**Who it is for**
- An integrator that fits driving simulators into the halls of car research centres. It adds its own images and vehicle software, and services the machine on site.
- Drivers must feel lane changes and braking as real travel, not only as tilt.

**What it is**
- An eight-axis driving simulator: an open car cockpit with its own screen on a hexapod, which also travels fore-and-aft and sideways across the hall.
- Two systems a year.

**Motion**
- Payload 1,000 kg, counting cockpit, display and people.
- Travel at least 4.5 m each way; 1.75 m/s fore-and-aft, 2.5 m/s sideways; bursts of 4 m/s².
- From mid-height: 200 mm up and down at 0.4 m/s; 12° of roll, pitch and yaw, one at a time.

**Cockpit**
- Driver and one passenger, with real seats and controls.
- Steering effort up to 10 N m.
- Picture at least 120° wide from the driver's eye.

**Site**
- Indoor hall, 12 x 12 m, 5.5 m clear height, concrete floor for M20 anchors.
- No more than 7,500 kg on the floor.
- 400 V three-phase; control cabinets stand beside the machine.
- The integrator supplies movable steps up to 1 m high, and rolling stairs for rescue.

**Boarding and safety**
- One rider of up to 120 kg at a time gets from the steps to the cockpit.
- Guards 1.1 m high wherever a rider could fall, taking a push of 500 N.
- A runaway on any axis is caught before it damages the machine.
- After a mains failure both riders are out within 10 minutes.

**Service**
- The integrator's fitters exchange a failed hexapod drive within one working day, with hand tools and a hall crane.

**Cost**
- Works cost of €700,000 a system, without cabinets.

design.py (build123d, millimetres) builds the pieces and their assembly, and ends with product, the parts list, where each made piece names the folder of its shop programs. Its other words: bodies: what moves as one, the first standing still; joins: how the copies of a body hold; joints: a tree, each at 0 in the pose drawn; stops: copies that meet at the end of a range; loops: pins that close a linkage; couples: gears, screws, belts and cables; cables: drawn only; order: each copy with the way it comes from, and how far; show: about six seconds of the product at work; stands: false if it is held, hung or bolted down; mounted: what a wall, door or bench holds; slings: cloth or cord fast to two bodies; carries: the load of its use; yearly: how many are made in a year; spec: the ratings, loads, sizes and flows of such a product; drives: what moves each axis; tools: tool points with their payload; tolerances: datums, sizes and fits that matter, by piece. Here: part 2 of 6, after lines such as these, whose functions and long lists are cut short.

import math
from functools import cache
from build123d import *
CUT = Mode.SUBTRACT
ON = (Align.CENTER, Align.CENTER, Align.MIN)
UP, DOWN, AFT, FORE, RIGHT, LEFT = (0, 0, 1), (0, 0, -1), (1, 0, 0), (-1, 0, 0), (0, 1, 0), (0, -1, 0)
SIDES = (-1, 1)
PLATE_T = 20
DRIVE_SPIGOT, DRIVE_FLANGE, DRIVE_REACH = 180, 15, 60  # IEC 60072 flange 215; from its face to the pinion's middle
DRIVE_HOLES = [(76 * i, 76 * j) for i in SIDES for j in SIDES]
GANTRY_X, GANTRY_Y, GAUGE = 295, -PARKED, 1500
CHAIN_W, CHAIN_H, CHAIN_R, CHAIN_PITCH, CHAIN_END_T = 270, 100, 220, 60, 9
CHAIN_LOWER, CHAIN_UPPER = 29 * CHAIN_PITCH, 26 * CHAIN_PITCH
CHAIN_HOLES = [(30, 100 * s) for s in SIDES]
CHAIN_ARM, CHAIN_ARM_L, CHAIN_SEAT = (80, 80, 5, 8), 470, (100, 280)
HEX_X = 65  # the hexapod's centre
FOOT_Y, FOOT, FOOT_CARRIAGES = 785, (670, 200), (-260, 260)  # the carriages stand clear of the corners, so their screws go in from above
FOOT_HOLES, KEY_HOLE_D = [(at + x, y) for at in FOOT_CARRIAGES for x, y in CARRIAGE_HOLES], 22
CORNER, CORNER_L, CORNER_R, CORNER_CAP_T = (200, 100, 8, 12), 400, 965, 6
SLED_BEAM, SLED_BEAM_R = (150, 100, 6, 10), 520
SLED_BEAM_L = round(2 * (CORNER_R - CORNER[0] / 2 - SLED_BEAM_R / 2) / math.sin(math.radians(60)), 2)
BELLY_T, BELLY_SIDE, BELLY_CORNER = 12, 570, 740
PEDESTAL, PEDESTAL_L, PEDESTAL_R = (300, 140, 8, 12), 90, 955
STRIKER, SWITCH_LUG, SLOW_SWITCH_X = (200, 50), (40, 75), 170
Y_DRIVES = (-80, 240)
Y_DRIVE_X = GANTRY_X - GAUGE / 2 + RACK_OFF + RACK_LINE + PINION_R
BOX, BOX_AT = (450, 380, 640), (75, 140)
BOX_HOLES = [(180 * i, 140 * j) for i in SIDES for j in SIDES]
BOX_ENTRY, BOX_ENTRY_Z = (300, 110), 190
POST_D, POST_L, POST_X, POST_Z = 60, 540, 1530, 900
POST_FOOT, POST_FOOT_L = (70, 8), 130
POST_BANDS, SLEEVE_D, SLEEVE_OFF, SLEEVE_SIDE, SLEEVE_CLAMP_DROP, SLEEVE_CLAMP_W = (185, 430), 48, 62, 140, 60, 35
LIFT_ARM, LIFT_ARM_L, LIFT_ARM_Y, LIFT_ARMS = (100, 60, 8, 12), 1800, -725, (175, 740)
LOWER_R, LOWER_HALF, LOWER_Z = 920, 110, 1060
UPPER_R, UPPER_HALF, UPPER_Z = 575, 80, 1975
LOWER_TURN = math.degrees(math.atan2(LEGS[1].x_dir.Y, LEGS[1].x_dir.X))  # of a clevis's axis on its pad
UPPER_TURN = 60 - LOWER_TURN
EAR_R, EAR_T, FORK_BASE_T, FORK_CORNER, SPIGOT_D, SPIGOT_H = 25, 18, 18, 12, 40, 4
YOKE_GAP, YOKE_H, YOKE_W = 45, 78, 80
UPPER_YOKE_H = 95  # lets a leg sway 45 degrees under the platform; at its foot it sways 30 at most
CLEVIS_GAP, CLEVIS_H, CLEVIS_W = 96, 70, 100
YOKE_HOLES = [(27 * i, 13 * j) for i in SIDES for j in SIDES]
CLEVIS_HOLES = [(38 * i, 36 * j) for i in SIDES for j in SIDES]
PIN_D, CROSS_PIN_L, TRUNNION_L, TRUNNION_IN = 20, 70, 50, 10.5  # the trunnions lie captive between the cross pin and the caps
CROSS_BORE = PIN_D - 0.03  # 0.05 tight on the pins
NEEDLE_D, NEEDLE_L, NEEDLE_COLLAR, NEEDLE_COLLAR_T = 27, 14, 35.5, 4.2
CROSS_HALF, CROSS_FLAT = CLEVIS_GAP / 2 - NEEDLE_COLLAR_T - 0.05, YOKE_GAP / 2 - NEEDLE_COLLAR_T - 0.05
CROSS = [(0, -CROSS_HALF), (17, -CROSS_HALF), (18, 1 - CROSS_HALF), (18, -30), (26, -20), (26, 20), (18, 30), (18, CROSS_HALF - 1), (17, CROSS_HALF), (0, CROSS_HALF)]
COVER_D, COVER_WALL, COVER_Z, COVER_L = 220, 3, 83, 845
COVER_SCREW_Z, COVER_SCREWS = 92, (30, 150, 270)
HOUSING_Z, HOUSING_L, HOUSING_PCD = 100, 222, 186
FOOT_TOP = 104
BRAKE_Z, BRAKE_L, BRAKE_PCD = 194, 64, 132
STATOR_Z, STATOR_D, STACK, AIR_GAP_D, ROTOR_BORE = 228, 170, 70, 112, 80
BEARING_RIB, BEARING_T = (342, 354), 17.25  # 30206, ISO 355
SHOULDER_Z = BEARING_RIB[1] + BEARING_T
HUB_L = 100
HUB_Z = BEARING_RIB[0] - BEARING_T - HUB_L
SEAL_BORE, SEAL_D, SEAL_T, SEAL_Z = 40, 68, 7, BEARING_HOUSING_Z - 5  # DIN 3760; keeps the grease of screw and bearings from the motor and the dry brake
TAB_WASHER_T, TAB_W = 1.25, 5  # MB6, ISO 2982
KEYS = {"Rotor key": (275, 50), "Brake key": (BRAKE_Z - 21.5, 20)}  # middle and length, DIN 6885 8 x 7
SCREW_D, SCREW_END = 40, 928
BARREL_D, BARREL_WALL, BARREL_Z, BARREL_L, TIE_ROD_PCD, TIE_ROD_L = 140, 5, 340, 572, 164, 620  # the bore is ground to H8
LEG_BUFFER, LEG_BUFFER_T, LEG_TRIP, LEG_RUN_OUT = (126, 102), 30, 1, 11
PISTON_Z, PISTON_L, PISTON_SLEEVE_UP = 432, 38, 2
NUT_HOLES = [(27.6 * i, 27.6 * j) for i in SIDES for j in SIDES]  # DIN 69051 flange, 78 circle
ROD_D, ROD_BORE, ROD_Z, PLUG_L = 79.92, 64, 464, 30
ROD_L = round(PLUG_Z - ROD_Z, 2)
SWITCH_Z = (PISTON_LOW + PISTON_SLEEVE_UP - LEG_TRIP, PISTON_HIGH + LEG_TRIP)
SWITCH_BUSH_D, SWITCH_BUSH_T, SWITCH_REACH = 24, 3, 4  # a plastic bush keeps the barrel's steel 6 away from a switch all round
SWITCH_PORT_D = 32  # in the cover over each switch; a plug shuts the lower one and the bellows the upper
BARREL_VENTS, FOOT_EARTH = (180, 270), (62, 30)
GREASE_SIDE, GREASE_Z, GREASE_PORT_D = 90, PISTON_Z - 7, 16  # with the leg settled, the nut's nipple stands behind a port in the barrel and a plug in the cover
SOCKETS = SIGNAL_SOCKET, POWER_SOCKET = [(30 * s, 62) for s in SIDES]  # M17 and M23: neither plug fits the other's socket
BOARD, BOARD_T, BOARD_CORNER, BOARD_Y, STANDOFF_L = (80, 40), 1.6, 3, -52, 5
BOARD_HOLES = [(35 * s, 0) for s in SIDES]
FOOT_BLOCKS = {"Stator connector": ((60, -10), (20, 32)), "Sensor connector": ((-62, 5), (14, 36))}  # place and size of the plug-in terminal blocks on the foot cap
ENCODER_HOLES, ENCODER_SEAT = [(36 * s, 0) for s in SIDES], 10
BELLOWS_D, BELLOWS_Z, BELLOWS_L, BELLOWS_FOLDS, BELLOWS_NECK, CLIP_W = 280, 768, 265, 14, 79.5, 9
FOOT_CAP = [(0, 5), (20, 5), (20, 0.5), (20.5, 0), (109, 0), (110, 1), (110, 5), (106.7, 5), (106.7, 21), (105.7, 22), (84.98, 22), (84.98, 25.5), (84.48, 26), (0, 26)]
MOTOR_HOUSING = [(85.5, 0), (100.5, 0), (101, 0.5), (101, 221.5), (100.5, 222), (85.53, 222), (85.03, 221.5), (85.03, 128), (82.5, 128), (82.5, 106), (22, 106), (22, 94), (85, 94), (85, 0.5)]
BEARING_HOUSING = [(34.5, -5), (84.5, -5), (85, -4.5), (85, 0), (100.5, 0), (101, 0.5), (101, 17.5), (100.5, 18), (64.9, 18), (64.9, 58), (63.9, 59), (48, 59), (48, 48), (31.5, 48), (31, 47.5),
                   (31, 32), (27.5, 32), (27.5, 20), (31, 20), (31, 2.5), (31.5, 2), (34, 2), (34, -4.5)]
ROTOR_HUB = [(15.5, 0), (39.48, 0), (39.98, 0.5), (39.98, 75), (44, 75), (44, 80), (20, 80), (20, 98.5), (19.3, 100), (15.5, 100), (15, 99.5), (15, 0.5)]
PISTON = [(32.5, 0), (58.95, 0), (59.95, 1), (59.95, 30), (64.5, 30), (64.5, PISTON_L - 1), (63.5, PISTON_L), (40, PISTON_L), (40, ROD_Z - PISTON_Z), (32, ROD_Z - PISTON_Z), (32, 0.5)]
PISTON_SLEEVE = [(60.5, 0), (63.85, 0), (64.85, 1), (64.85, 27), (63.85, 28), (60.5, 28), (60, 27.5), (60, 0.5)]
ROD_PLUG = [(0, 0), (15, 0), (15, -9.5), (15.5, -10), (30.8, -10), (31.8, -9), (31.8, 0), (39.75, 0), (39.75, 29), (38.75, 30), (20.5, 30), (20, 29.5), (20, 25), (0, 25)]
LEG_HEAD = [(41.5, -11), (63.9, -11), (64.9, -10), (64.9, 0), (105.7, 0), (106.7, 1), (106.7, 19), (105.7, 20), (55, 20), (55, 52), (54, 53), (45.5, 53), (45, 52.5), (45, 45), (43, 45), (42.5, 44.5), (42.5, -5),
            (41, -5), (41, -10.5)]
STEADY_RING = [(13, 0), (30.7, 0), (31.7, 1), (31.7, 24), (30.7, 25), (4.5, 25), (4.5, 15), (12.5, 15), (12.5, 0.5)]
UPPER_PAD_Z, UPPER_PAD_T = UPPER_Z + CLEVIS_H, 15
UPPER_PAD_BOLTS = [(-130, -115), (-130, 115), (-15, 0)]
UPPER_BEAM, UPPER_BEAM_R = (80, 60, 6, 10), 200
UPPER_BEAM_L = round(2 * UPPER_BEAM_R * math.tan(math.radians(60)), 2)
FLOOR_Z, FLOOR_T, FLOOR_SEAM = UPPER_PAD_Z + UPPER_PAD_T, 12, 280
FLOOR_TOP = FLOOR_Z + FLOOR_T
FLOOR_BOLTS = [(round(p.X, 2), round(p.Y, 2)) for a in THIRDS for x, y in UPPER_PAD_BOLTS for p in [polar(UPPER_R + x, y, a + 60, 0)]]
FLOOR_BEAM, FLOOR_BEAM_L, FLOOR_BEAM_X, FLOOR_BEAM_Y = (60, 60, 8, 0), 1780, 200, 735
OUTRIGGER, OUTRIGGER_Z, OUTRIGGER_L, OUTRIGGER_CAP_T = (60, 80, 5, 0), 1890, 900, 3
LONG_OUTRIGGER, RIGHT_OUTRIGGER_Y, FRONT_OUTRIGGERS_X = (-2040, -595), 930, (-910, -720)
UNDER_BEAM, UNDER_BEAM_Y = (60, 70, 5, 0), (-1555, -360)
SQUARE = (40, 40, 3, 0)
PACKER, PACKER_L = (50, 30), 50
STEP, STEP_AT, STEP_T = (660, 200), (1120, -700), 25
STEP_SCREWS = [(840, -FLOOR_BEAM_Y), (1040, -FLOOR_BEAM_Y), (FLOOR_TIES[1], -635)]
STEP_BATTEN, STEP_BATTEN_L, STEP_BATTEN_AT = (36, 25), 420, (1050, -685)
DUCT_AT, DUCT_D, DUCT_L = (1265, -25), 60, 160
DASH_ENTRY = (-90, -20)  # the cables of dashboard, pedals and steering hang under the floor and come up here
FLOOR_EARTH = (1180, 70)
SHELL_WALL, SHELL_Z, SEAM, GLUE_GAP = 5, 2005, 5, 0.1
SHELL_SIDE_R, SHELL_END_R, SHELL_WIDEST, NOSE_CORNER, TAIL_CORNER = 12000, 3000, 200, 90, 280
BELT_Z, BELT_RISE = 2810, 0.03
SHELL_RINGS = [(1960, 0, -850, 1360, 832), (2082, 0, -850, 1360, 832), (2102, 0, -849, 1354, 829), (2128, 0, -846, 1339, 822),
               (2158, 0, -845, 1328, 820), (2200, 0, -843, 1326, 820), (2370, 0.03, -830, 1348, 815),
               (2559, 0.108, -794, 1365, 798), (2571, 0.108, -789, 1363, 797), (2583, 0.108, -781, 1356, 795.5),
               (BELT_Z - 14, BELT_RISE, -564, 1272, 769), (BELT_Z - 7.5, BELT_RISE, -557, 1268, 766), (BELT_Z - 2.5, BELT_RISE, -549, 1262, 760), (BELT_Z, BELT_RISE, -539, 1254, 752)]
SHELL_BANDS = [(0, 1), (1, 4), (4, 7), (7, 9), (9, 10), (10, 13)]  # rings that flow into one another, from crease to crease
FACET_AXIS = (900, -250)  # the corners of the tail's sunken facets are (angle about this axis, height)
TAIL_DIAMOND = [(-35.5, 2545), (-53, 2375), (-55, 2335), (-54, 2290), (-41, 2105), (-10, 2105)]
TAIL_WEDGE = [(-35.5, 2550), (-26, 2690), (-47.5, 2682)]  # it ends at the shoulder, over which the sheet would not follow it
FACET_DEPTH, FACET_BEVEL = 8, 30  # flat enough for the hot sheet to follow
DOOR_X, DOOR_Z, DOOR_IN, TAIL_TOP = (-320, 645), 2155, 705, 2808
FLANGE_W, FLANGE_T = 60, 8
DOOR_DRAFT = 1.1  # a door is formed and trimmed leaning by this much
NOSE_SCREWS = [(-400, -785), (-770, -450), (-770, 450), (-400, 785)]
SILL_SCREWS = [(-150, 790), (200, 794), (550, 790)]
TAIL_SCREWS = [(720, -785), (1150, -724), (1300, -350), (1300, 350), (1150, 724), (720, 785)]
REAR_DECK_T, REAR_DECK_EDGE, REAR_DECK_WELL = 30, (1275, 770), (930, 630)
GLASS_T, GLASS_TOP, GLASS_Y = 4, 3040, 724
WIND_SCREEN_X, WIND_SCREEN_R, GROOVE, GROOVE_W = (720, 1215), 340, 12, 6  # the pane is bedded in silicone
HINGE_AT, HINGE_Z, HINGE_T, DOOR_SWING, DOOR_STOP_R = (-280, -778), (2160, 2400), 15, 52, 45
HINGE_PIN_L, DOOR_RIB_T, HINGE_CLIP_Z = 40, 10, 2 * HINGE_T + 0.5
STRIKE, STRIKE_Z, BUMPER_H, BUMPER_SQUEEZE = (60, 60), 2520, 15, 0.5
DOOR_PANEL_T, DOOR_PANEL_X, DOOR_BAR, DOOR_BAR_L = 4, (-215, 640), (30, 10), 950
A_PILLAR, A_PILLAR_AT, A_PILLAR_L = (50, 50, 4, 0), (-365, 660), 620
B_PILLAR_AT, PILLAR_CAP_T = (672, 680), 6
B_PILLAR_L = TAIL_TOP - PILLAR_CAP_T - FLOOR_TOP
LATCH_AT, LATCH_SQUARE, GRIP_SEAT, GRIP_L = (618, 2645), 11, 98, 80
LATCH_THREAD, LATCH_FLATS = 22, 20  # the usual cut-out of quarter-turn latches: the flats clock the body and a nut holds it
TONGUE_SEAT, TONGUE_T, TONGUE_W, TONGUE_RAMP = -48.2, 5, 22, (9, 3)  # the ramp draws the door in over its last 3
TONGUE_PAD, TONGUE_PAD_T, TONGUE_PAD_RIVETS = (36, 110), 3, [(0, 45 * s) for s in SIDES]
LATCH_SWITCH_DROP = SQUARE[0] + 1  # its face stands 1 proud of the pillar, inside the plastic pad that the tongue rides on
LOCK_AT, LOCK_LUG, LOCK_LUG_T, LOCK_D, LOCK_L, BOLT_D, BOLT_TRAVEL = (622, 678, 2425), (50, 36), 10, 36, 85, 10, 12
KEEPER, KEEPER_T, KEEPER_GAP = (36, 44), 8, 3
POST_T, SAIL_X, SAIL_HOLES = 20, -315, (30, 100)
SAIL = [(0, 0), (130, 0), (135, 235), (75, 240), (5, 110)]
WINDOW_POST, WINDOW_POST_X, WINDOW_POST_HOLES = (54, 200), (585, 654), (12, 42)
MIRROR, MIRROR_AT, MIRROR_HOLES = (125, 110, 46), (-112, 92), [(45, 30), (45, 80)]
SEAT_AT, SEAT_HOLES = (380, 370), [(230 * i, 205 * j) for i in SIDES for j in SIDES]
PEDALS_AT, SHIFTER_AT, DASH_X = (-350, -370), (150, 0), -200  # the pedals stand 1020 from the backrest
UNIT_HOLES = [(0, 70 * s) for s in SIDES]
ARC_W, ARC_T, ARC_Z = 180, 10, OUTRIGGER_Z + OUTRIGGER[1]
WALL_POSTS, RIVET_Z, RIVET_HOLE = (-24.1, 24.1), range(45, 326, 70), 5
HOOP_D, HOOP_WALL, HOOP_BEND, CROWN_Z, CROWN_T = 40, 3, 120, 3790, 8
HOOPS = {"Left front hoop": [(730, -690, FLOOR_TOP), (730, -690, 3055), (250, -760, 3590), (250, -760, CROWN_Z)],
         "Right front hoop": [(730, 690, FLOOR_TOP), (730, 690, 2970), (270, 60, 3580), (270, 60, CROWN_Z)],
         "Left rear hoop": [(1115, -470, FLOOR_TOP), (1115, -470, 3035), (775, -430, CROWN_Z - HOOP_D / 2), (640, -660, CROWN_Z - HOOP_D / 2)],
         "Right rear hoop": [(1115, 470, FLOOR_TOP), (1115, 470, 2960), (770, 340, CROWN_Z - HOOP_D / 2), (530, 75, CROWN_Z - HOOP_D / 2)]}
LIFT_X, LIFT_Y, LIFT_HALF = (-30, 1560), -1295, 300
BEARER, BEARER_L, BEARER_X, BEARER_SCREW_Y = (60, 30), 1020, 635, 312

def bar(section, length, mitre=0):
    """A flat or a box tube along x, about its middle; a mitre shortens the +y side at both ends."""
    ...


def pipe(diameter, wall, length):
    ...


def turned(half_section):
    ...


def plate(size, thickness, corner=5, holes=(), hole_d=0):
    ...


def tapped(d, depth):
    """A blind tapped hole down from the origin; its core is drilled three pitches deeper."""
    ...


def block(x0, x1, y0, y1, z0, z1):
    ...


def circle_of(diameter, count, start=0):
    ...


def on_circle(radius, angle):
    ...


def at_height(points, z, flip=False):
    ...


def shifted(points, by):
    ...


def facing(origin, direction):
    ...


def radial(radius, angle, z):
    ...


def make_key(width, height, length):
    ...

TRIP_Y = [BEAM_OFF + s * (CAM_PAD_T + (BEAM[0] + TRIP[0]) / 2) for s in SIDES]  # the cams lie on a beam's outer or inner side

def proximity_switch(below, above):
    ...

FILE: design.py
def make_cable_chain():
    """From its fixed end along +x, up round the bend, and back to its moving end."""
    outer, inner, side, count = CHAIN_R + CHAIN_H / 2, CHAIN_R - CHAIN_H / 2, 18, round(math.pi * CHAIN_R / CHAIN_PITCH)
    start = CHAIN_LOWER - CHAIN_UPPER
    joints = [Pos(x, CHAIN_H / 2) for x in range(CHAIN_PITCH, CHAIN_LOWER, CHAIN_PITCH)]
    joints += [Pos(CHAIN_LOWER, outer) * Rot(0, 0, 180 * k / count) * Pos(0, -CHAIN_R) for k in range(count + 1)]
    joints += [Pos(x, outer + CHAIN_R) for x in range(start + CHAIN_PITCH, CHAIN_LOWER, CHAIN_PITCH)]
    with BuildSketch() as links:
        with Locations((CHAIN_LOWER, outer)):
            Circle(outer)
            Circle(inner, mode=CUT)
            Rectangle(2 * outer, 3 * outer, align=(Align.MAX, Align.CENTER), mode=CUT)
        Rectangle(CHAIN_LOWER, CHAIN_H, align=Align.MIN)
        with Locations((start, 2 * CHAIN_R)):
            Rectangle(CHAIN_UPPER, CHAIN_H, align=Align.MIN)
        with Locations(*joints), Locations((-22, -40), (-22, 40)):
            Rectangle(8, 50, mode=CUT)  # the gaps between the links
    with BuildPart() as chain:
        with BuildSketch(Plane.XZ):
            with Locations((0, 0), (start, 2 * CHAIN_R)):
                Rectangle(55, CHAIN_END_T, align=Align.MIN)  # end brackets
        extrude(amount=CHAIN_W / 2 - side, both=True)
        with Locations(*at_height(CHAIN_HOLES, 0), *at_height(shifted(CHAIN_HOLES, (start, 0)), 2 * CHAIN_R)):
            Hole(3.3, 10)
        with BuildSketch(Plane.XZ.offset(side - CHAIN_W / 2)):
            with Locations(*joints[1::2]), Locations((0, -44), (0, 44)):
                Rectangle(24, 8)  # cross bars
        extrude(amount=CHAIN_W - 2 * side)
        extrude([Plane.XZ.offset(y) * links.face() for y in (-CHAIN_W / 2, CHAIN_W / 2 - side)], amount=side)
        with Locations(*[facing((x + 16, s * CHAIN_W / 2, z + up), (0, s, 0)) for x, z in ((0, 0), (start, 2 * CHAIN_R)) for s in SIDES for up in (22, 78)]):
            Cylinder(8, 5, align=ON)  # the end brackets' screw heads
    return chain.part


# ---------------------------------------------------------------- sled

def make_sled_corner():
    with BuildPart() as corner:
        add(bar(CORNER, CORNER_L))
        with Locations(facing((0, CORNER[0] / 2, 0), RIGHT)):
            Hole(5, CORNER[2])  # vent
    return corner.part


def make_corner_cap():
    return plate(CORNER[:2], CORNER_CAP_T, CORNER[3])


def make_sled_beam():
    with BuildPart() as beam:
        add(bar(SLED_BEAM, SLED_BEAM_L, 30))
        with Locations(facing((0, SLED_BEAM[0] / 2, 0), RIGHT)):
            Hole(5, SLED_BEAM[2])  # vent
    return beam.part


def make_front_sled_beam():
    with BuildPart() as beam:
        add(make_sled_beam())
        with Locations(*[(s * (FOOT_Y + x), y) for s in SIDES for x, y in FOOT_HOLES if x < 0]):
            Hole(KEY_HOLE_D / 2)  # for the screws of the carriages under it
    return beam.part


def make_sled_foot():
    with BuildPart() as foot:
        add(plate(FOOT, PLATE_T, 10, FOOT_HOLES, 13.5))
        with Locations((SLOW_SWITCH_X, -TRIP_Y[0])):
            Hole(6)  # M12 x 1
    return foot.part


def make_striker():
    return plate(STRIKER, PLATE_T, 10)


SWITCH_LUG_Y = (FOOT[1] + SWITCH_LUG[1]) / 2


def make_switch_lug():
    return plate(SWITCH_LUG, PLATE_T, 5, [(0, TRIP_Y[1] - SWITCH_LUG_Y)], 12)  # M12 x 1


def make_belly_plate():
    with BuildPart() as belly:
        with BuildSketch():
            with Locations((HEX_X, 0)):
                RegularPolygon(2 * BELLY_SIDE, 3, align=None)
                RegularPolygon(2 * BELLY_CORNER, 3, rotation=180, align=None, mode=Mode.INTERSECT)
            with Locations(*[(GANTRY_X - GAUGE / 2, s * FOOT_Y) for s in SIDES]):
                RectangleRounded(FOOT[1] + 4, FOOT[0] + 4, 12, mode=CUT)
            with Locations(*[(Y_DRIVE_X, y) for y in Y_DRIVES]):
                Circle(DRIVE_SPIGOT / 2 + 0.5, mode=CUT)  # room to set the mesh
                with Locations(*DRIVE_HOLES):
                    Circle(6, mode=CUT)
            with Locations(*shifted(BOX_HOLES, BOX_AT)):
                Circle(4, mode=CUT)
        extrude(amount=BELLY_T)
    return belly.part


def make_pedestal():
    return bar(PEDESTAL, PEDESTAL_L)


def clevis_seats(half, turn):
    """The spigot holes and the tapped holes of a pair of clevises."""
    with BuildSketch() as seats:
        with Locations(*[Pos(0, s * half) * Rot(0, 0, s * turn + 90) for s in SIDES]):
            Circle(SPIGOT_D / 2 + 0.2)
            with Locations(*CLEVIS_HOLES):
                Circle(5)
    return seats.sketch


def make_lower_pad():
    with BuildPart() as pad:
        with BuildSketch():
            with Locations((12, 0)):
                RectangleRounded(215, 420, 30)
            add(clevis_seats(LOWER_HALF, LOWER_TURN), mode=CUT)
        extrude(amount=PLATE_T)
    return pad.part


def make_lift_arm():
    with BuildPart() as arm:
        add(bar(LIFT_ARM, LIFT_ARM_L))
        with Locations((LIFT_Y - LIFT_ARM_Y, 0, LIFT_ARM[1] / 2)), GridLocations(2 * BEARER_SCREW_Y, 50, 2, 2):
            Hole(4, LIFT_ARM[2])
    return arm.part


def make_lift_arm_cap():
    return plate(LIFT_ARM[:2], CORNER_CAP_T, LIFT_ARM[3])


def make_post_cap():
    return plate(CHAIN_ARM[:2], CORNER_CAP_T, CHAIN_ARM[3])


def make_post_foot():
    return pipe(*POST_FOOT, POST_FOOT_L)


def make_cable_post():
    return pipe(POST_D, 3, POST_L - POST_FOOT_L)


def make_cable_grommet():
    bore = POST_D / 2 - 3
    return turned([(bore - 2, -12), (bore + 0.4, -12), (bore + 0.4, 0), (POST_D / 2, 0), (POST_D / 2, 4), (bore - 2, 4)])


def make_post_band():
    return hose_clip(POST_D)


def make_sleeve_clamp():
    with BuildPart() as clamp:
        with BuildSketch():
            with Locations((SLEEVE_OFF / 2 + 3, 0)):
                Rectangle(14, 36)  # the bolt's housing
            for x, d in ((0, POST_D), (SLEEVE_OFF, SLEEVE_D)):
                with Locations((x, 0)):
                    Circle(d / 2 + 3)
                    Circle(d / 2, mode=CUT)
        extrude(amount=SLEEVE_CLAMP_W)
    return clamp.part


def make_junction_box():
    with BuildPart() as box:
        add(plate(BOX[:2], BOX[2], 6))
        add(block(1.5 - BOX[0] / 2, BOX[0] / 2 - 1.5, 6 - BOX[1] / 2, BOX[1] / 2 - 6, 5, BOX[2] - 1.5), mode=CUT)
        add(block(25 - BOX[0] / 2, BOX[0] / 2 - 25, -BOX[1], 0, 25, BOX[2] - 25), mode=CUT)
        with Locations((0, 0, BOX_ENTRY_Z)):
            Box(2 * BOX[0], *BOX_ENTRY, mode=CUT)  # split gland plates that seal and grip each cable, drawn as open windows
        with Locations(*at_height(BOX_HOLES, 0)):
            Hole(4.5, 6)
        with Locations(*[facing((x, -BOX[1] / 2, BOX[2] / 2 + z), LEFT) for x, z in LID_HOLES]):
            Hole(3, 7)
        with Locations(*[(0, BOX[1] / 2 - 31, z) for z in (330, 430, 530)]):
            Box(360, 50, 55)  # rows of terminals
    return box.part


LID_HOLES = [(i * (BOX[0] / 2 - 14), j * (BOX[2] / 2 - 14)) for i in SIDES for j in SIDES]


def make_junction_box_lid():
    return plate((BOX[0] - 8, BOX[2] - 8), 3, 6, LID_HOLES, 6.6)


# ---------------------------------------------------------------- universal joints

def fork(gap, height, width, holes, hole_d):
    with BuildPart() as body:
        with BuildSketch(Plane.XY.offset(-height)):
            RectangleRounded(width, gap + 2 * EAR_T, FORK_CORNER)
            with Locations(*holes):
                Circle(hole_d / 2, mode=CUT)
        extrude(amount=FORK_BASE_T)
        with BuildSketch(Plane.XZ.offset(gap / 2), Plane.XZ.offset(-gap / 2 - EAR_T)):
            Rectangle(2 * EAR_R, height - FORK_BASE_T, align=(Align.CENTER, Align.MAX))
            Circle(EAR_R)
            Circle(NEEDLE_D / 2, mode=CUT)
        extrude(amount=EAR_T)
        with Locations((0, 0, -height - SPIGOT_H)):
            Cylinder(SPIGOT_D / 2 - 0.05, SPIGOT_H, align=ON)
    return body.part


def make_yoke():
    return fork(YOKE_GAP, YOKE_H, YOKE_W, YOKE_HOLES, 9)


def make_upper_yoke():
    return fork(YOKE_GAP, UPPER_YOKE_H, YOKE_W, YOKE_HOLES, 9)


def make_clevis():
    return fork(CLEVIS_GAP, CLEVIS_H, CLEVIS_W, CLEVIS_HOLES, 11)


def make_cross():
    with BuildPart() as cross:
        add(turned(CROSS))
        Box(60, 2 * CROSS_FLAT, 2 * CROSS_HALF, mode=Mode.INTERSECT)
        Hole(CROSS_BORE / 2)
        with Locations(facing((0, 0, 0), RIGHT)):
            Hole(CROSS_BORE / 2)
    return cross.part


def make_needle_bearing():
    bore, cup = PIN_D / 2 + 0.03, NEEDLE_D / 2 + 0.015
    return turned([(bore, -NEEDLE_COLLAR_T), (NEEDLE_COLLAR / 2, -NEEDLE_COLLAR_T), (NEEDLE_COLLAR / 2, 0), (cup, 0), (cup, NEEDLE_L - 1), (cup - 0.6, NEEDLE_L), (bore, NEEDLE_L)])


def make_bearing_cap():
    r = NEEDLE_D / 2 + 0.02
    return turned([(0, -3.5), (r - 0.5, -3.5), (r, -3), (r, 0), (0, 0)])


# ---------------------------------------------------------------- legs

HOUSING_HOLES = circle_of(HOUSING_PCD, 4)
BRAKE_HOLES = circle_of(BRAKE_PCD, 3, 90)
TIE_ROD_HOLES = circle_of(TIE_ROD_PCD, 4, 45)
LEAD_HOLE = on_circle(78, 60)  # the stator's leads pass the brake here
SWITCH_SIDE, SWITCH_ENTRY_Z = 115, 118


def make_foot_cap():
    with BuildPart() as cap:
        add(turned(FOOT_CAP))
        with Locations(*YOKE_HOLES):
            Hole(4)
        with Locations(*HOUSING_HOLES):
            Hole(4.5)
        with Locations(POWER_SOCKET):
            Hole(10)  # M20 x 1.5
        with Locations(SIGNAL_SOCKET):
            Hole(8)  # M16 x 1.5
        for holes, at in [(BOARD_HOLES, (0, BOARD_Y))] + [(block_holes(name), at) for name, (at, _) in FOOT_BLOCKS.items()]:
            with Locations(*at_height(shifted(holes, at), FOOT_TOP - YOKE_H)):
                add(tapped(3, 8), mode=CUT)
        with Locations((*FOOT_EARTH, FOOT_TOP - YOKE_H)):
            add(tapped(6, 12), mode=CUT)
        with Locations(*[radial(COVER_D / 2 - COVER_WALL - 0.3, a, COVER_SCREW_Z - YOKE_H) for a in COVER_SCREWS]):
            add(tapped(6, 12), mode=CUT)
    return cap.part


def make_motor_housing():
    with BuildPart() as housing:
        add(turned(MOTOR_HOUSING))
        with Locations(*at_height(HOUSING_HOLES, HOUSING_L), *at_height(HOUSING_HOLES, 0, flip=True)):
            add(tapped(8, 20), mode=CUT)
        with Locations(*at_height(BRAKE_HOLES, BRAKE_Z - HOUSING_Z)):
            Hole(3, 13)
        with Locations(*at_height([LEAD_HOLE], BRAKE_Z - HOUSING_Z)):
            Hole(4.25, 13)
        with Locations(radial(HOUSING_PCD / 2, SWITCH_SIDE, SWITCH_ENTRY_Z - HOUSING_Z)):
            Hole(7, 12)
    return housing.part


def make_bearing_housing():
    with BuildPart() as housing:
        add(turned(BEARING_HOUSING))
        with Locations(*HOUSING_HOLES):
            Hole(4.5)
        with Locations(*TIE_ROD_HOLES):
            Hole(5)
    return housing.part


def make_bearing_cup():
    return turned([(24.75, 0), (30, 0), (31, 1), (31, 14), (28.2, 14)])


def make_bearing_cone():
    return turned([(15, 1.25), (20, 1.25), (25.2, 2), (28.15, 14), (22.5, 15.5), (22.5, BEARING_T), (16, BEARING_T), (15, BEARING_T - 1)])


def make_shaft_seal():
    r, lip = SEAL_D / 2 + 0.1, SEAL_BORE / 2 - 0.3
    return turned([(lip + 1, 0), (r, 0), (r, SEAL_T), (r - 2, SEAL_T), (r - 2, 2), (lip + 3, 2), (lip + 3, 5.5), (lip + 1, 5.5), (lip, 4.5)])


def make_tab_washer():
    with BuildPart() as washer:
        add(pipe(43.7, 6.8, TAB_WASHER_T))
        add(block(-16, -12.6, 0.1 - TAB_W / 2, TAB_W / 2 - 0.1, 0, TAB_WASHER_T))  # in the screw's slot
        add(block(20.55, 21.7, 0.1 - TAB_W / 2, TAB_W / 2 - 0.1, 0, 6))  # bent into the nut; the spare tabs are left off
    return washer.part


def make_rotor_hub():
    with BuildPart() as hub:
        add(turned(ROTOR_HUB))
        add(block(0, 18.3, -4, 4, 0, HUB_L), mode=CUT)  # keyway, DIN 6885
    return hub.part


def make_stator():
    r, gap = STATOR_D / 2, AIR_GAP_D / 2
    return turned([(gap, 0), (gap + 2, 0), (gap + 2, -14), (r - 8, -14), (r - 4, -10), (r - 4, 0), (r, 0), (r, STACK), (r - 4, STACK), (r - 4, STACK + 10), (r - 8, STACK + 14),
                   (gap + 2, STACK + 14), (gap + 2, STACK), (gap, STACK)])


def make_rotor():
    return pipe(AIR_GAP_D - 1.6, (AIR_GAP_D - 1.6 - ROTOR_BORE) / 2, STACK + 4)


def make_lock_nut():
    with BuildPart() as nut:
        add(turned([(15, 0), (22.5, 0), (22.5, 5), (19, 7), (15, 7)]))
        with PolarLocations(22.5, 4):
            Box(4, 5, 14, mode=CUT)
    return nut.part


KEY_SEATS = {"Rotor key": 11, "Brake key": 8.5}  # the floor of each keyway


def make_ball_screw():
    tail, brake, thread = BRAKE_Z - BRAKE_L - ENCODER_SEAT, BRAKE_Z - 38, HUB_Z - 12
    with BuildPart() as screw:
        add(turned([(0, tail), (6, tail), (6, brake), (12.49, brake), (12.49, thread), (15, thread), (15, SHOULDER_Z), (SCREW_D / 2, SHOULDER_Z), (SCREW_D / 2, SCREW_END),
                    (12.45, SCREW_END), (12.45, SCREW_END + 16), (0, SCREW_END + 16)]))
        for name, (z, length) in KEYS.items():
            with Locations((KEY_SEATS[name], 0, z)):
                add(make_key(8, 7, length), mode=CUT)
        add(block(-16, -12.2, -TAB_W / 2, TAB_W / 2, thread - 2, HUB_Z + 3), mode=CUT)  # for the tab washer
        with Locations((0, 0, SCREW_END + 16)):
            add(tapped(8, 20), mode=CUT)
        with Locations(facing((0, 0, tail), DOWN)):
            add(tapped(6, 12), mode=CUT)
    return screw.part


def make_ball_nut():
    with BuildPart() as nut:
        add(turned([(20.1, -14), (46.5, -14), (46.5, 0), (31.5, 0), (31.5, 78), (30.5, 79), (20.1, 79)]))
        with Locations(*NUT_HOLES):
            Hole(4.5)
        with Locations(radial(46, GREASE_SIDE, GREASE_Z - PISTON_Z)):
            add(turned([(0, 0), (4.5, 0), (4.5, 3.5), (3, 3.5), (1, 1.5), (0, 1.5)]))  # funnel grease nipple, DIN 3405
    return nut.part


def make_brake():
    with BuildPart() as brake:
        add(turned([(21.5, 0), (21.5, -8.9), (60, -8.9), (60, -19.1), (21.5, -19.1), (21.5, -BRAKE_L), (72.5, -BRAKE_L), (74, 1.5 - BRAKE_L), (74, 0)]))
        with Locations(*BRAKE_HOLES):
            Hole(3.2)
        with Locations(*at_height(ENCODER_HOLES, -BRAKE_L, flip=True)):
            add(tapped(3, 8), mode=CUT)
    return brake.part


def make_brake_disc():
    with BuildPart() as disc:
        add(turned([(12.5, -9), (12.5, -34), (21, -34), (21, -19), (59.5, -19), (59.5, -9)]))
        add(block(0, 15.8, -4, 4, -34, 0), mode=CUT)
    return disc.part


def make_encoder():
    with BuildPart() as encoder:
        add(turned([(6, -24), (29, -24), (29, 0), (12.05, 0), (12.05, -21), (6, -21)]))
        with Locations((0, 0, -2)):
            add(plate((82, 14), 2, 3, ENCODER_HOLES, 3.4))
        Cylinder(12.05, 6, mode=CUT)
    return encoder.part


def make_encoder_hub():
    return turned([(5.5, -20.9), (12, -20.9), (12, 6), (6.01, 6), (6.01, -ENCODER_SEAT), (3.2, -ENCODER_SEAT), (3.2, -ENCODER_SEAT - 4), (5.5, -ENCODER_SEAT - 4)])


def make_brake_board():
    return plate(BOARD, BOARD_T, BOARD_CORNER, BOARD_HOLES, 3.2)


def make_standoff():
    with BuildPart() as standoff:
        with BuildSketch():
            RegularPolygon(2.75, 6, major_radius=False)
        extrude(amount=STANDOFF_L)
        with Locations((0, 0, -6)):
            Cylinder(1.5, 6, align=ON)
        with Locations((0, 0, STANDOFF_L)):
            Hole(1.5, 4.5)
    return standoff.part


def block_holes(name):
    return [(0, s * (FOOT_BLOCKS[name][1][1] / 2 + 4)) for s in SIDES]


def make_foot_block(name):
    """Header and plug are drawn mated, as one"""
    width, length = FOOT_BLOCKS[name][1]
    with BuildPart() as connector:
        add(plate((width, length + 16), 2, 2, block_holes(name), 3.4))
        add(plate((width, length), 10, 1))
        add(plate((width - 3, length - 2), 20, 1))
    return connector.part


def panel_socket(size, panel_thread):
    r, seat = size / 2, panel_thread / 2
    return turned([(seat - 3, -14), (seat, -14), (seat, 0), (r + 1.5, 0), (r + 1.5, 5), (r, 5), (r, 18), (0, 18), (0, 0), (seat - 3, 0)])


def angled_plug(size):
    r = size / 2
    with BuildPart() as plug:
        add(turned([(r, 6), (r + 2.5, 6), (r + 2.5, 22), (r + 0.5, 24), (r + 0.5, 42), (0, 42), (0, 18), (r, 18)]))
        with Locations(facing((0, 0, 31), LEFT)):
            Cylinder(r - 2.5, 40, align=ON)
    return plug.part


def make_leg_socket():
    return panel_socket(23, 20)


def make_leg_plug():
    return angled_plug(23)


def make_signal_socket():
    return panel_socket(17, 16)


def make_signal_plug():
    return angled_plug(17)


def make_barrel():
    with BuildPart() as barrel:
        add(pipe(BARREL_D, BARREL_WALL, BARREL_L))
        with Locations(*[radial(BARREL_D / 2, SWITCH_SIDE, z - BARREL_Z) for z in SWITCH_Z]):
            Hole(SWITCH_BUSH_D / 2, 2 * BARREL_WALL)  # M24 x 1
        with Locations(*[radial(BARREL_D / 2, angle, z - BARREL_Z) for z in SWITCH_Z for angle in BARREL_VENTS]):
            Hole(7, 2 * BARREL_WALL)
        with Locations(radial(BARREL_D / 2, GREASE_SIDE, GREASE_Z - BARREL_Z)):
            Hole(GREASE_PORT_D / 2, 2 * BARREL_WALL)
    return barrel.part


def make_switch_bush():
    with BuildPart() as bush:
        with BuildSketch():
            RegularPolygon(13.5, 6, major_radius=False)
        extrude(amount=SWITCH_BUSH_T)
        with Locations((0, 0, -SWITCH_REACH)):
            Cylinder(SWITCH_BUSH_D / 2, SWITCH_REACH, align=ON)
        Hole(6)
    return bush.part


def make_limit_switch():
    return proximity_switch(SWITCH_REACH + SWITCH_BUSH_T, 15)


def make_tie_rod():
    return turned([(0, -TIE_ROD_L), (5, -TIE_ROD_L), (5, 0), (0, 0)])


def make_leg_buffer():
    return pipe(LEG_BUFFER[0], (LEG_BUFFER[0] - LEG_BUFFER[1]) / 2, LEG_BUFFER_T)


def make_piston():
    with BuildPart() as piston:
        add(turned(PISTON))
        with Locations(*at_height(NUT_HOLES, 0, flip=True)):
            add(tapped(8, 14), mode=CUT)
    return piston.part


def make_piston_sleeve():
    return turned(PISTON_SLEEVE)


def make_push_rod():
    with BuildPart() as rod:
        add(pipe(ROD_D, (ROD_D - ROD_BORE) / 2, ROD_L))
        with Locations(radial(ROD_D / 2, 90, ROD_L - 15)):
            Hole(4, 12)  # vent; within the range it stays clear of the wiper
    return rod.part


def make_rod_plug():
    with BuildPart() as plug:
        add(turned(ROD_PLUG))
        with Locations(*at_height(YOKE_HOLES, PLUG_L)):
            add(tapped(8, 20), mode=CUT)
    return plug.part


def make_leg_head():
    with BuildPart() as head:
        add(turned(LEG_HEAD))
        with Locations(*TIE_ROD_HOLES, *circle_of(TIE_ROD_PCD, 2)):  # two stay open as vents
            Hole(5.5)
    return head.part


def make_guide_bush():
    return pipe(85.04, 2.52, 50)


def make_wiper():
    return turned([(40.5, 0), (45.02, 0), (45.02, 7), (42, 7), (41, 10), (39.7, 10)])


def make_steady_ring():
    return turned(STEADY_RING)


def make_leg_cover():
    with BuildPart() as cover:
        add(pipe(COVER_D, COVER_WALL, COVER_L))
        with Locations(*[radial(COVER_D / 2, a, COVER_SCREW_Z - COVER_Z) for a in COVER_SCREWS]):
            Hole(3.3, 2 * COVER_WALL)
        with Locations(radial(COVER_D / 2, GREASE_SIDE, GREASE_Z - COVER_Z)):
            Hole(GREASE_PORT_D / 2, 2 * COVER_WALL)
        with Locations(*[radial(COVER_D / 2, SWITCH_SIDE, z - COVER_Z) for z in SWITCH_Z]):
            Hole(SWITCH_PORT_D / 2, 2 * COVER_WALL)
    return cover.part


def make_cover_plug(hole_d):
    r, back = hole_d / 2 + 0.2, -COVER_WALL - hole_d / 20
    return turned([(0, back - 2), (r - 1, back - 2), (r + 1, back), (r, back), (r, 0), (r + 2.5, 0), (r + 1.5, 1.5), (0, 1.5)])


def make_bellows():
    cuff, crest, neck, fold, full = COVER_D / 2, BELLOWS_D / 2, BELLOWS_NECK / 2, 12, BELLOWS_FOLDS - 3
    inside = [(cuff, 0), (cuff, 14)]
    for k in range(BELLOWS_FOLDS):
        inside += [(crest - 3 - 9 * max(k - full, 0), 14 + fold * (k + 0.5)), (cuff + 4 - 12 * max(k - full, 0), 14 + fold * (k + 1))]
    inside += [(100, 194), (66, 206), (74, 218), (neck, 238), (neck, BELLOWS_L)]
    with BuildPart() as bellows:
        add(turned([(r + 3, z) for r, z in inside] + inside[::-1]))
        with Locations((0, 0, BELLOWS_L - CLIP_W - 3)):
            add(hose_clip(BELLOWS_NECK + 5.6))  # the clip on the rod is drawn in one with the neck
    return bellows.part


def hose_clip(d):
    with BuildPart() as clip:
        add(pipe(d + 1.4, 0.7, CLIP_W))
        add(block(d / 2 + 0.3, d / 2 + 9, -10, 10, 0, CLIP_W))  # the worm's housing
    return clip.part


def make_cuff_clip():
    return hose_clip(COVER_D + 5.6)


# ---------------------------------------------------------------- upper frame and floor

def make_upper_pad():
    with BuildPart() as pad:
        with BuildSketch() as outline:
            Polygon((85, -145), (85, 145), (-280, 145), (-280, -145), align=None)
            fillet(outline.vertices(), 30)
            add(clevis_seats(UPPER_HALF, UPPER_TURN), mode=CUT)
            with Locations(*UPPER_PAD_BOLTS):
                Circle(6, mode=CUT)
        extrude(amount=UPPER_PAD_T)
    return pad.part


def make_upper_beam():
    with BuildPart() as beam:
        add(bar(UPPER_BEAM, UPPER_BEAM_L, -60))
        with Locations((0, 0, -UPPER_BEAM[1] / 2)):
            Hole(2.5, UPPER_BEAM[2])  # vent
    return beam.part


def shell_plan(nose, tail, half, inset=0):
    """The cockpit seen from above: crowned ends and sides with round corners."""
    with BuildSketch() as plan:
        with Locations((nose + SHELL_END_R, 0)):
            Circle(SHELL_END_R - inset)
        for x, y, r in ((tail - SHELL_END_R, 0, SHELL_END_R), (SHELL_WIDEST, half - SHELL_SIDE_R, SHELL_SIDE_R), (SHELL_WIDEST, SHELL_SIDE_R - half, SHELL_SIDE_R)):
            with Locations(Location((x, y), 180)):
                Circle(r - inset, mode=Mode.INTERSECT)
        fillet(plan.vertices().sort_by(Axis.X)[:2], NOSE_CORNER - inset)
        fillet(plan.vertices().sort_by(Axis.X)[-2:], TAIL_CORNER - inset)
    return plan.sketch


SHELL_SCREWS = NOSE_SCREWS + TAIL_SCREWS + [(x, s * y) for x, y in SILL_SCREWS for s in SIDES]
FLOOR_M8 = [p for s in SIDES for p in shifted(SEAT_HOLES, (SEAT_AT[0], s * SEAT_AT[1]))] + [p for at in (PEDALS_AT, SHIFTER_AT, (DASH_X, 0)) for p in shifted(UNIT_HOLES, at)]

def floor_plate(keep):
    with BuildPart() as floor:
        with BuildSketch():
            add(shell_plan(*SHELL_RINGS[0][2:], SHELL_WALL + 2))
            for points, d in ((FLOOR_BOLTS, 13.5), (SHELL_SCREWS, 7), ([FLOOR_EARTH], 6), (FLOOR_M8, 8), ([DUCT_AT, DASH_ENTRY], DUCT_D - 6)):
                with Locations(*points):
                    Circle(d / 2, mode=CUT)
        extrude(amount=FLOOR_T)
        split(bisect_by=Plane.YZ.offset(FLOOR_SEAM), keep=keep)
    return floor.part


def make_front_floor():
    return floor_plate(Keep.BOTTOM)


def make_rear_floor():
    return floor_plate(Keep.TOP)


def make_floor_beam():
    with BuildPart() as beam:
        add(bar(FLOOR_BEAM, FLOOR_BEAM_L))
        with Locations(*[(x - FLOOR_BEAM_X, 0, -FLOOR_BEAM[1] / 2) for x, _ in STEP_SCREWS[:2]]):
            Hole(4, FLOOR_BEAM[2])
    return beam.part


FLOOR_TIE_L = 2 * FLOOR_BEAM_Y - FLOOR_BEAM[0]


def make_floor_tie():
    with BuildPart() as tie:
        add(bar(FLOOR_BEAM, FLOOR_TIE_L))
        with Locations((STEP_SCREWS[2][1], 0, -FLOOR_BEAM[1] / 2)):
            Hole(4, FLOOR_BEAM[2])
    return tie.part


def make_outrigger():
    return bar(OUTRIGGER, OUTRIGGER_L)


def make_long_outrigger():
    return bar(OUTRIGGER, LONG_OUTRIGGER[1] - LONG_OUTRIGGER[0])


def make_outrigger_cap():
    return plate(OUTRIGGER[:2], OUTRIGGER_CAP_T, 1)


def make_under_beam():
    return bar(UNDER_BEAM, UNDER_BEAM_Y[1] - UNDER_BEAM_Y[0])


def vented_post(section, length):
    with BuildPart() as post:
        add(bar(section, length))
        with Locations((0, 0, section[1] / 2)):
            Hole(2.5, section[2])
    return post.part


def make_hanger():
    return vented_post(SQUARE, FLOOR_Z - OUTRIGGER_Z)


def make_short_hanger():
    return vented_post(SQUARE, FLOOR_Z - ARC_Z)


def make_packer():
    return bar(PACKER, PACKER_L)


def make_boarding_step():
    return plate(STEP, STEP_T, 15, shifted(STEP_SCREWS, (-STEP_AT[0], -STEP_AT[1])), 9)


def make_step_batten():
    return bar(STEP_BATTEN, STEP_BATTEN_L)


def make_cable_duct():
    return pipe(DUCT_D, 3, DUCT_L)


# ---------------------------------------------------------------- cockpit shell

@cache
def ring_points(z, rise, nose, tail, half):
    """The eight arcs of a ring, each as five points with their tangents, anticlockwise from the tail."""
    arcs = []
    for edge in sorted(shell_plan(nose, tail, half).edges(), key=lambda e: math.atan2((e @ 0.5).Y + 1, (e @ 0.5).X - SHELL_WIDEST) % math.tau):
        way = 1 if (edge @ 0.5).cross(edge % 0.5).Z > 0 else -1
        spots = [(edge @ (k / 4), edge % (k / 4) * (way * edge.length / 4)) for k in range(5)][::way]
        arcs.append([(Vector(p.X, p.Y, z + rise * p.X), Vector(t.X, t.Y, rise * t.X)) for p, t in spots])
    return arcs


@cache
def tub(wall=0):
    """The cockpit's body as one solid; with a wall, the room inside that wall."""
    rings, wires = [ring_points(*ring) for ring in SHELL_RINGS], []
    for k, ring in enumerate(rings):
        edges = []
        for i, arc in enumerate(ring):
            points = []
            for j, (point, along) in enumerate(arc):
                below = along.cross(point - rings[k - 1][i][j][0] if k else Vector(UP)).normalized()
                above = (along.cross(rings[k + 1][i][j][0] - point) if ring is not rings[-1] else Vector(-BELT_RISE, 0, 1)).normalized()
                points.append(point - (below + above) * (wall / (1 + below.dot(above))))
            edges.append(Edge.make_spline(points, [arc[0][1], arc[-1][1]], parameters=list(range(5)), scale=False))
        wires.append(Wire(edges))
    bands = [face for low, high in SHELL_BANDS for face in Shell.make_loft(wires[low:high + 1]).faces()]
    return Solid(Shell([Face(wires[0]), *bands, Face(wires[-1])])).fix()


def tail_facet(corners, wall):
    """What a sunken facet takes from the tail's left corner: bevels of even slope round a floor that follows the skin."""
    unroll, slope = 500, FACET_DEPTH / FACET_BEVEL
    outline = Wire.make_polygon([(math.radians(angle) * unroll, z) for angle, z in corners])

    def on_skin(spot, depth):
        ray = Axis((*FACET_AXIS, spot.Y), (*on_circle(1, math.degrees(spot.X / unroll)), 0))
        point, normal = max(tub().find_intersection_points(ray), key=lambda hit: hit[0].X)
        return point - ray.direction * depth - normal * wall

    def rim(depth):
        flat = outline.offset_2d(wall * slope / 2 - depth / slope, Kind.INTERSECTION)
        points = [flat.vertices().sort_by_distance(edge @ 0)[0].center() for edge in outline.edges()]
        return Wire([Edge.make_spline([on_skin(a + (b - a) * k / 9, depth) for k in range(10)], parameters=list(range(10))) for a, b in zip(points, points[1:] + points[:1])])
    outside, inside = [Vertex(on_skin(Face(outline).center(), depth)) for depth in (-400, 200)]
    rims = [rim(depth) for depth in (-5, FACET_DEPTH / 2, FACET_DEPTH + 4)]
    faces = [face for sections in ([outside, rims[0]], rims, [rims[-1], inside]) for face in Shell.make_loft(sections).faces()]
    return Solid(Shell(faces)).fix() - tub(wall + FACET_DEPTH)


@cache
def sculpted_tail(wall=0):
    facets = [tail_facet(corners, wall) for corners in (TAIL_DIAMOND, TAIL_WEDGE)]
    with BuildPart() as body:
        add(tub(wall))
        for facet in facets:
            add(facet, mode=CUT)
            add(facet.mirror(Plane.XZ), mode=CUT)
    return body.part


def shell_panel(trim, body=tub):
    with BuildPart() as panel:
        add(body())
        add(block(*trim), mode=Mode.INTERSECT)
        add(body(SHELL_WALL), mode=CUT)
    return panel.part


NOSE_TRIM = (-900, DOOR_X[0] - SEAM, -900, 900, SHELL_Z, 2900)
TAIL_TRIM = (DOOR_X[1] + SEAM, 1450, -900, 900, SHELL_Z, TAIL_TOP - GLUE_GAP)
DOOR_TRIM = (*DOOR_X, -900, -DOOR_IN, DOOR_Z, 2900)
SILL_TRIM = (DOOR_X[0] - SEAM + 1, DOOR_X[1] + SEAM - 1, -900, -DOOR_IN, SHELL_Z, DOOR_Z - SEAM)
BELT = Plane((0, 0, BELT_Z), x_dir=(1, 0, BELT_RISE), z_dir=(-BELT_RISE, 0, 1)).location  # the top of the doors
DOOR_TOP_SCREWS = [SAIL_X + x for x in SAIL_HOLES] + [WINDOW_POST_X[0] + x for x in WINDOW_POST_HOLES]


def other_side(left):
    with BuildPart() as right:
        add(left)
        mirror(about=Plane.XZ, mode=Mode.REPLACE)
    return right.part


def make_nose():
    return shell_panel(NOSE_TRIM)


def make_tail():
    return shell_panel(TAIL_TRIM, sculpted_tail)


@cache
def make_left_door_skin():
    with BuildPart() as skin:
        add(shell_panel(DOOR_TRIM))
        split(bisect_by=Plane((0, -DOOR_IN, BELT_Z + BELT_RISE * DOOR_X[1]), z_dir=Vector(LEFT).rotate(Axis.X, -DOOR_DRAFT)))
        with Locations(facing((LATCH_AT[0], -DOOR_IN, LATCH_AT[1]), LEFT)):
            Hole(9)
        with Locations(*[BELT * Pos(x, -GLASS_Y) for x in DOOR_TOP_SCREWS]):
            Hole(3.3, 2 * SHELL_WALL)
    return skin.part


def make_right_door_skin():
    return other_side(make_left_door_skin())


@cache
def make_left_sill():
    return shell_panel(SILL_TRIM)


def make_right_sill():
    return other_side(make_left_sill())


def shell_flange(trim, screws):
    with BuildPart() as flange:
        with BuildSketch():
            add(shell_plan(*SHELL_RINGS[0][2:], SHELL_WALL + GLUE_GAP))
            add(shell_plan(*SHELL_RINGS[0][2:], FLANGE_W), mode=CUT)
            with Locations(*screws):
                Circle(3, mode=CUT)
        extrude(amount=FLANGE_T)
        add(block(trim[0] + 5, trim[1] - 5, *trim[2:4], 0, FLANGE_T), mode=Mode.INTERSECT)
    return flange.part


def make_nose_flange():
    return shell_flange(NOSE_TRIM, NOSE_SCREWS)


def make_tail_flange():
    return shell_flange(TAIL_TRIM, TAIL_SCREWS)


def make_sill_flange():
    return shell_flange(SILL_TRIM, [(x, -y) for x, y in SILL_SCREWS])


def wind_screen_plan(thickness, start):
    with BuildSketch() as plan:
        for grow, mode in ((thickness / 2, Mode.ADD), (-thickness / 2, CUT)):
            RectangleRounded(2 * (WIND_SCREEN_X[1] + grow), 2 * (GLASS_Y + grow), WIND_SCREEN_R + grow, mode=mode)
        split(bisect_by=Plane.YZ.offset(start))
    return plan.sketch


REAR_DECK_SCREWS = [(WINDOW_POST_X[1] + x, s * GLASS_Y) for x in WINDOW_POST_HOLES for s in SIDES]


def make_rear_deck():
    with BuildPart() as deck:
        with BuildSketch():
            add(shell_plan(SHELL_RINGS[-1][2], *REAR_DECK_EDGE))
            split(bisect_by=Plane.YZ.offset(TAIL_TRIM[0]))
            RectangleRounded(2 * REAR_DECK_WELL[0], 2 * REAR_DECK_WELL[1], 80, mode=CUT)
            with Locations(*[path[0][:2] for path in HOOPS.values()]):
                Circle(HOOP_D / 2 + 2, mode=CUT)
            with Locations(*REAR_DECK_SCREWS):
                Circle(3.5, mode=CUT)
        extrude(amount=REAR_DECK_T)
        with BuildSketch(Plane.XY.offset(REAR_DECK_T)):
            add(wind_screen_plan(GROOVE_W, WIND_SCREEN_X[0]))
            with Locations(*[(WIND_SCREEN_X[0], s * GLASS_Y) for s in SIDES]):
                Circle(GROOVE_W / 2)
        extrude(amount=-GROOVE, mode=CUT)
    return deck.part


WIND_SCREEN_Z = TAIL_TOP + REAR_DECK_T - GROOVE


def make_rear_window():
    with BuildPart() as window:
        extrude(wind_screen_plan(GLASS_T, WIND_SCREEN_X[0]), amount=GLASS_TOP - WIND_SCREEN_Z)
    return window.part


# ---------------------------------------------------------------- doors

def make_a_pillar():
    return bar(A_PILLAR, A_PILLAR_L)


def make_b_pillar():
    with BuildPart() as pillar:
        add(bar(SQUARE, B_PILLAR_L))
        with Locations((LATCH_AT[1] - FLOOR_TOP - B_PILLAR_L / 2, 0, 0)):
            with Locations(facing((0, 0, 0), RIGHT)):
                Hole(6)  # M12 x 1, for the switch that sees the tongue
            with Locations(*[facing((up, 0, 0), RIGHT) for _, up in TONGUE_PAD_RIVETS]):
                Hole(RIVET_HOLE / 2)  # they also vent it
    return pillar.part


def make_tongue_pad():
    with BuildPart() as pad:
        add(plate(TONGUE_PAD, TONGUE_PAD_T, 5, TONGUE_PAD_RIVETS, RIVET_HOLE))
        Hole(6.5)
    return pad.part


def make_latch_switch():
    return proximity_switch(LATCH_SWITCH_DROP, 9)


LOCK_LUG_X = B_PILLAR_AT[0] - (SQUARE[0] + LOCK_LUG[0]) / 2
KEEPER_Y = DOOR_IN - KEEPER[1] / 2


def make_lock_lug():
    return plate(LOCK_LUG, LOCK_LUG_T, 2, [(LOCK_AT[0] - LOCK_LUG_X, 0)], 16)  # M16 x 1.5


def make_lock_keeper():
    return plate(KEEPER, KEEPER_T, 2, [(0, KEEPER_Y - LOCK_AT[1])], BOLT_D + 4)


def make_door_lock():
    with BuildPart() as lock:
        add(turned([(0, -LOCK_L), (LOCK_D / 2, -LOCK_L), (LOCK_D / 2, 0), (8, 0), (8, LOCK_LUG_T), (0, LOCK_LUG_T)]))
        with Locations((0, 0, LOCK_LUG_T)):
            Hole(BOLT_D / 2 + 0.03, LOCK_LUG_T + 30 + BOLT_TRAVEL)
    return lock.part


def make_door_bolt():
    r, tip = BOLT_D / 2, LOCK_LUG_T + BOLT_TRAVEL
    return turned([(0, -30), (r, -30), (r, tip - 1), (r - 1, tip), (0, tip)])


def make_pillar_cap():
    with BuildPart() as cap:
        add(block(-2, WINDOW_POST[0] - 1, -16, 70, 0, PILLAR_CAP_T))
        with Locations(*[(x, 0) for x in WINDOW_POST_HOLES]):
            Hole(3.5)
    return cap.part


STOP_PIN_AT = on_circle(DOOR_STOP_R, 90 - DOOR_SWING)


def make_hinge_lug():
    root, top = A_PILLAR_AT[0] + A_PILLAR[0] / 2 - HINGE_AT[0], -A_PILLAR_AT[1] - HINGE_AT[1] + 20
    with BuildPart() as lug:
        with BuildSketch() as outline:
            Polygon((-14, -14), (30, -14), (54, 15), (54, 50), (14, top), (root, top), (root, top - 40), (-14, top - 40), align=None)
            fillet(outline.vertices().filter_by_position(Axis.X, -20, 60), 12)
            with Locations((0, 0), STOP_PIN_AT):
                Circle(5, mode=CUT)
        extrude(amount=HINGE_T)
    return lug.part


def make_door_ear():
    panel = -DOOR_IN - DOOR_PANEL_T - HINGE_AT[1]
    with BuildPart() as ear:
        with BuildSketch() as outline:
            Polygon((-16, -16), (60, -16), (170, panel - 35), (900, panel - 20), (900, panel), (-16, panel), align=None)
            fillet(outline.vertices().filter_by_position(Axis.X, -20, 100), 14)
            Circle(5.1, mode=CUT)
            SlotArc(Edge.make_circle(DOOR_STOP_R, start_angle=90.4 - DOOR_SWING, end_angle=89.6), 11, mode=CUT)  # the stop pin runs here
        extrude(amount=HINGE_T)
    return ear.part


def make_door_rib():
    with BuildPart() as rib:
        extrude(shell_plan(*SHELL_RINGS[4][2:], SHELL_WALL + GLUE_GAP), amount=DOOR_RIB_T)
        add(block(HINGE_AT[0] + 190, DOOR_PANEL_X[1], -900, -DOOR_IN - DOOR_PANEL_T, 0, DOOR_RIB_T), mode=Mode.INTERSECT)
    return rib.part


def make_door_strike():
    return plate(STRIKE, PLATE_T, 5, [(0, 0)], 6)


def make_door_bumper():
    return turned([(0, -18), (3, -18), (3, 0), (10, 0), (10, BUMPER_H), (0, BUMPER_H)])


def latch_section(play=0):
    with BuildSketch() as section:
        Circle((LATCH_THREAD + play) / 2)
        Rectangle(LATCH_FLATS + play, 2 * LATCH_THREAD, mode=Mode.INTERSECT)
    return section.sketch


def make_door_panel():
    front, rear = DOOR_PANEL_X
    with BuildPart() as panel:
        with BuildSketch() as outline:
            Polygon((front, DOOR_Z), (rear, DOOR_Z), *[(x, BELT_Z + BELT_RISE * x - SHELL_WALL - 1) for x in (rear, front)], align=None)
            fillet(outline.vertices(), 3)
            with Locations(LATCH_AT):
                add(latch_section(0.3), mode=CUT)
            with Locations((250, 2420)):
                RectangleRounded(500, 280, 40, mode=CUT)
        extrude(amount=DOOR_PANEL_T)
    return panel.part


DOOR_BAR_X = sum(DOOR_X) / 2


def make_door_bar():
    with BuildPart() as top:
        add(bar(DOOR_BAR, DOOR_BAR_L))
        with Locations(*[(x - DOOR_BAR_X, 0) for x in DOOR_TOP_SCREWS]):
            Hole(3.3)
    return top.part


def make_mirror_sail():
    with BuildPart() as sail:
        with BuildSketch() as outline:
            Polygon(*SAIL, align=None)
            fillet(outline.vertices().filter_by_position(Axis.Y, 100, 300), 20)
            with Locations(*MIRROR_HOLES):
                Circle(3.3, mode=CUT)
        extrude(amount=POST_T)
        with Locations(*[facing((x, 0, POST_T / 2), LEFT) for x in SAIL_HOLES]):
            add(tapped(6, 15), mode=CUT)
    return sail.part


def make_window_post():
    with BuildPart() as post:
        with BuildSketch() as outline:
            Rectangle(*WINDOW_POST, align=Align.MIN)
            fillet(outline.vertices().group_by(Axis.Y)[-1], 10)
        extrude(amount=POST_T)
        with Locations(*[facing((x, 0, POST_T / 2), LEFT) for x in WINDOW_POST_HOLES]):
            add(tapped(6, 16), mode=CUT)
    return post.part


def make_door_window():
    with BuildPart() as window:
        with BuildSketch() as outline:
            Polygon((SAIL_X + 110, 0), (WINDOW_POST_X[0] + 40, 0), (WINDOW_POST_X[0] + 40, 195), (70, 215), (SAIL_X + 150, 40), (SAIL_X + 110, 40), align=None)
            fillet(outline.vertices().sort_by(Axis.Y)[-1], 200)
        extrude(amount=GLASS_T)
    return window.part


def make_left_mirror():
    """Its foot lies on y = 0, at the sail's origin."""
    with BuildPart() as mirror_unit:
        with BuildSketch(Plane.YZ.offset(20)):
            with Locations(MIRROR_AT):
                RectangleRounded(*MIRROR)
        extrude(amount=50)
        fillet(mirror_unit.edges().group_by(Axis.X)[0], 30)
        for x, rim, depth, mode in ((70, 5, -12, CUT), (58, 8, 6, Mode.ADD)):  # the glass stands free in its hood
            with BuildSketch(Plane.YZ.offset(x)):
                with Locations(MIRROR_AT):
                    RectangleRounded(MIRROR[0] - 2 * rim, MIRROR[1] - 2 * rim, MIRROR[2] - rim)
            extrude(amount=depth, mode=mode)
        add(block(25, 65, -20, 0, 10, 100))
        add(block(30, 55, -80, -20, 20, 60))
        with Locations(*[facing((x, 0, z), RIGHT) for x, z in MIRROR_HOLES]):
            add(tapped(6, 13), mode=CUT)
    return mirror_unit.part


def make_right_mirror():
    return other_side(make_left_mirror())


def make_latch_body():
    """Along z, outward from the door panel's inner face."""
    with BuildPart() as body:
        extrude(latch_section(), amount=14)
        with Locations((0, 0, -40)):
            Cylinder(16, 40, align=ON)
        Hole(6.05)
    return body.part


def make_latch_nut():
    with BuildPart() as nut:
        with BuildSketch():
            RegularPolygon(13.5, 6, major_radius=False)
            Circle(LATCH_THREAD / 2, mode=CUT)
        extrude(amount=6)
    return nut.part


def make_latch_handle():
    edge, back = TONGUE_W / 2, TONGUE_SEAT - TONGUE_T
    with BuildPart() as handle:
        add(turned([(0, back + 0.2), (6, back + 0.2), (6, GRIP_SEAT - 6), (8, GRIP_SEAT - 6), (8, GRIP_SEAT), (0, GRIP_SEAT)]))
        with BuildSketch(Plane.YZ.offset(-50)):  # the tongue, and the lever inside
            Polygon((-edge, back), (edge, back), (edge, TONGUE_SEAT), (TONGUE_RAMP[0] - edge, TONGUE_SEAT), (-edge, TONGUE_SEAT - TONGUE_RAMP[1]), align=None)
        extrude(amount=112)
        with Locations((0, 0, GRIP_SEAT)):
            Box(LATCH_SQUARE, LATCH_SQUARE, 16, align=ON)
        with Locations((0, 0, GRIP_SEAT + 16)):
            add(tapped(6, 14), mode=CUT)
    return handle.part


def make_door_grip():
    with BuildPart() as grip:
        with BuildSketch(Plane.XY.offset(18)):
            SlotOverall(GRIP_L, 18, rotation=90)
        extrude(amount=12)
        fillet(grip.edges().filter_by(Plane.XY), 4)
        Cylinder(11, 31, align=ON)
        Box(LATCH_SQUARE + 0.1, LATCH_SQUARE + 0.1, 17, align=ON, mode=CUT)
        with Locations((0, 0, 31)):
            CounterBoreHole(3.2, 5.5, 6, 31)
    return grip.part
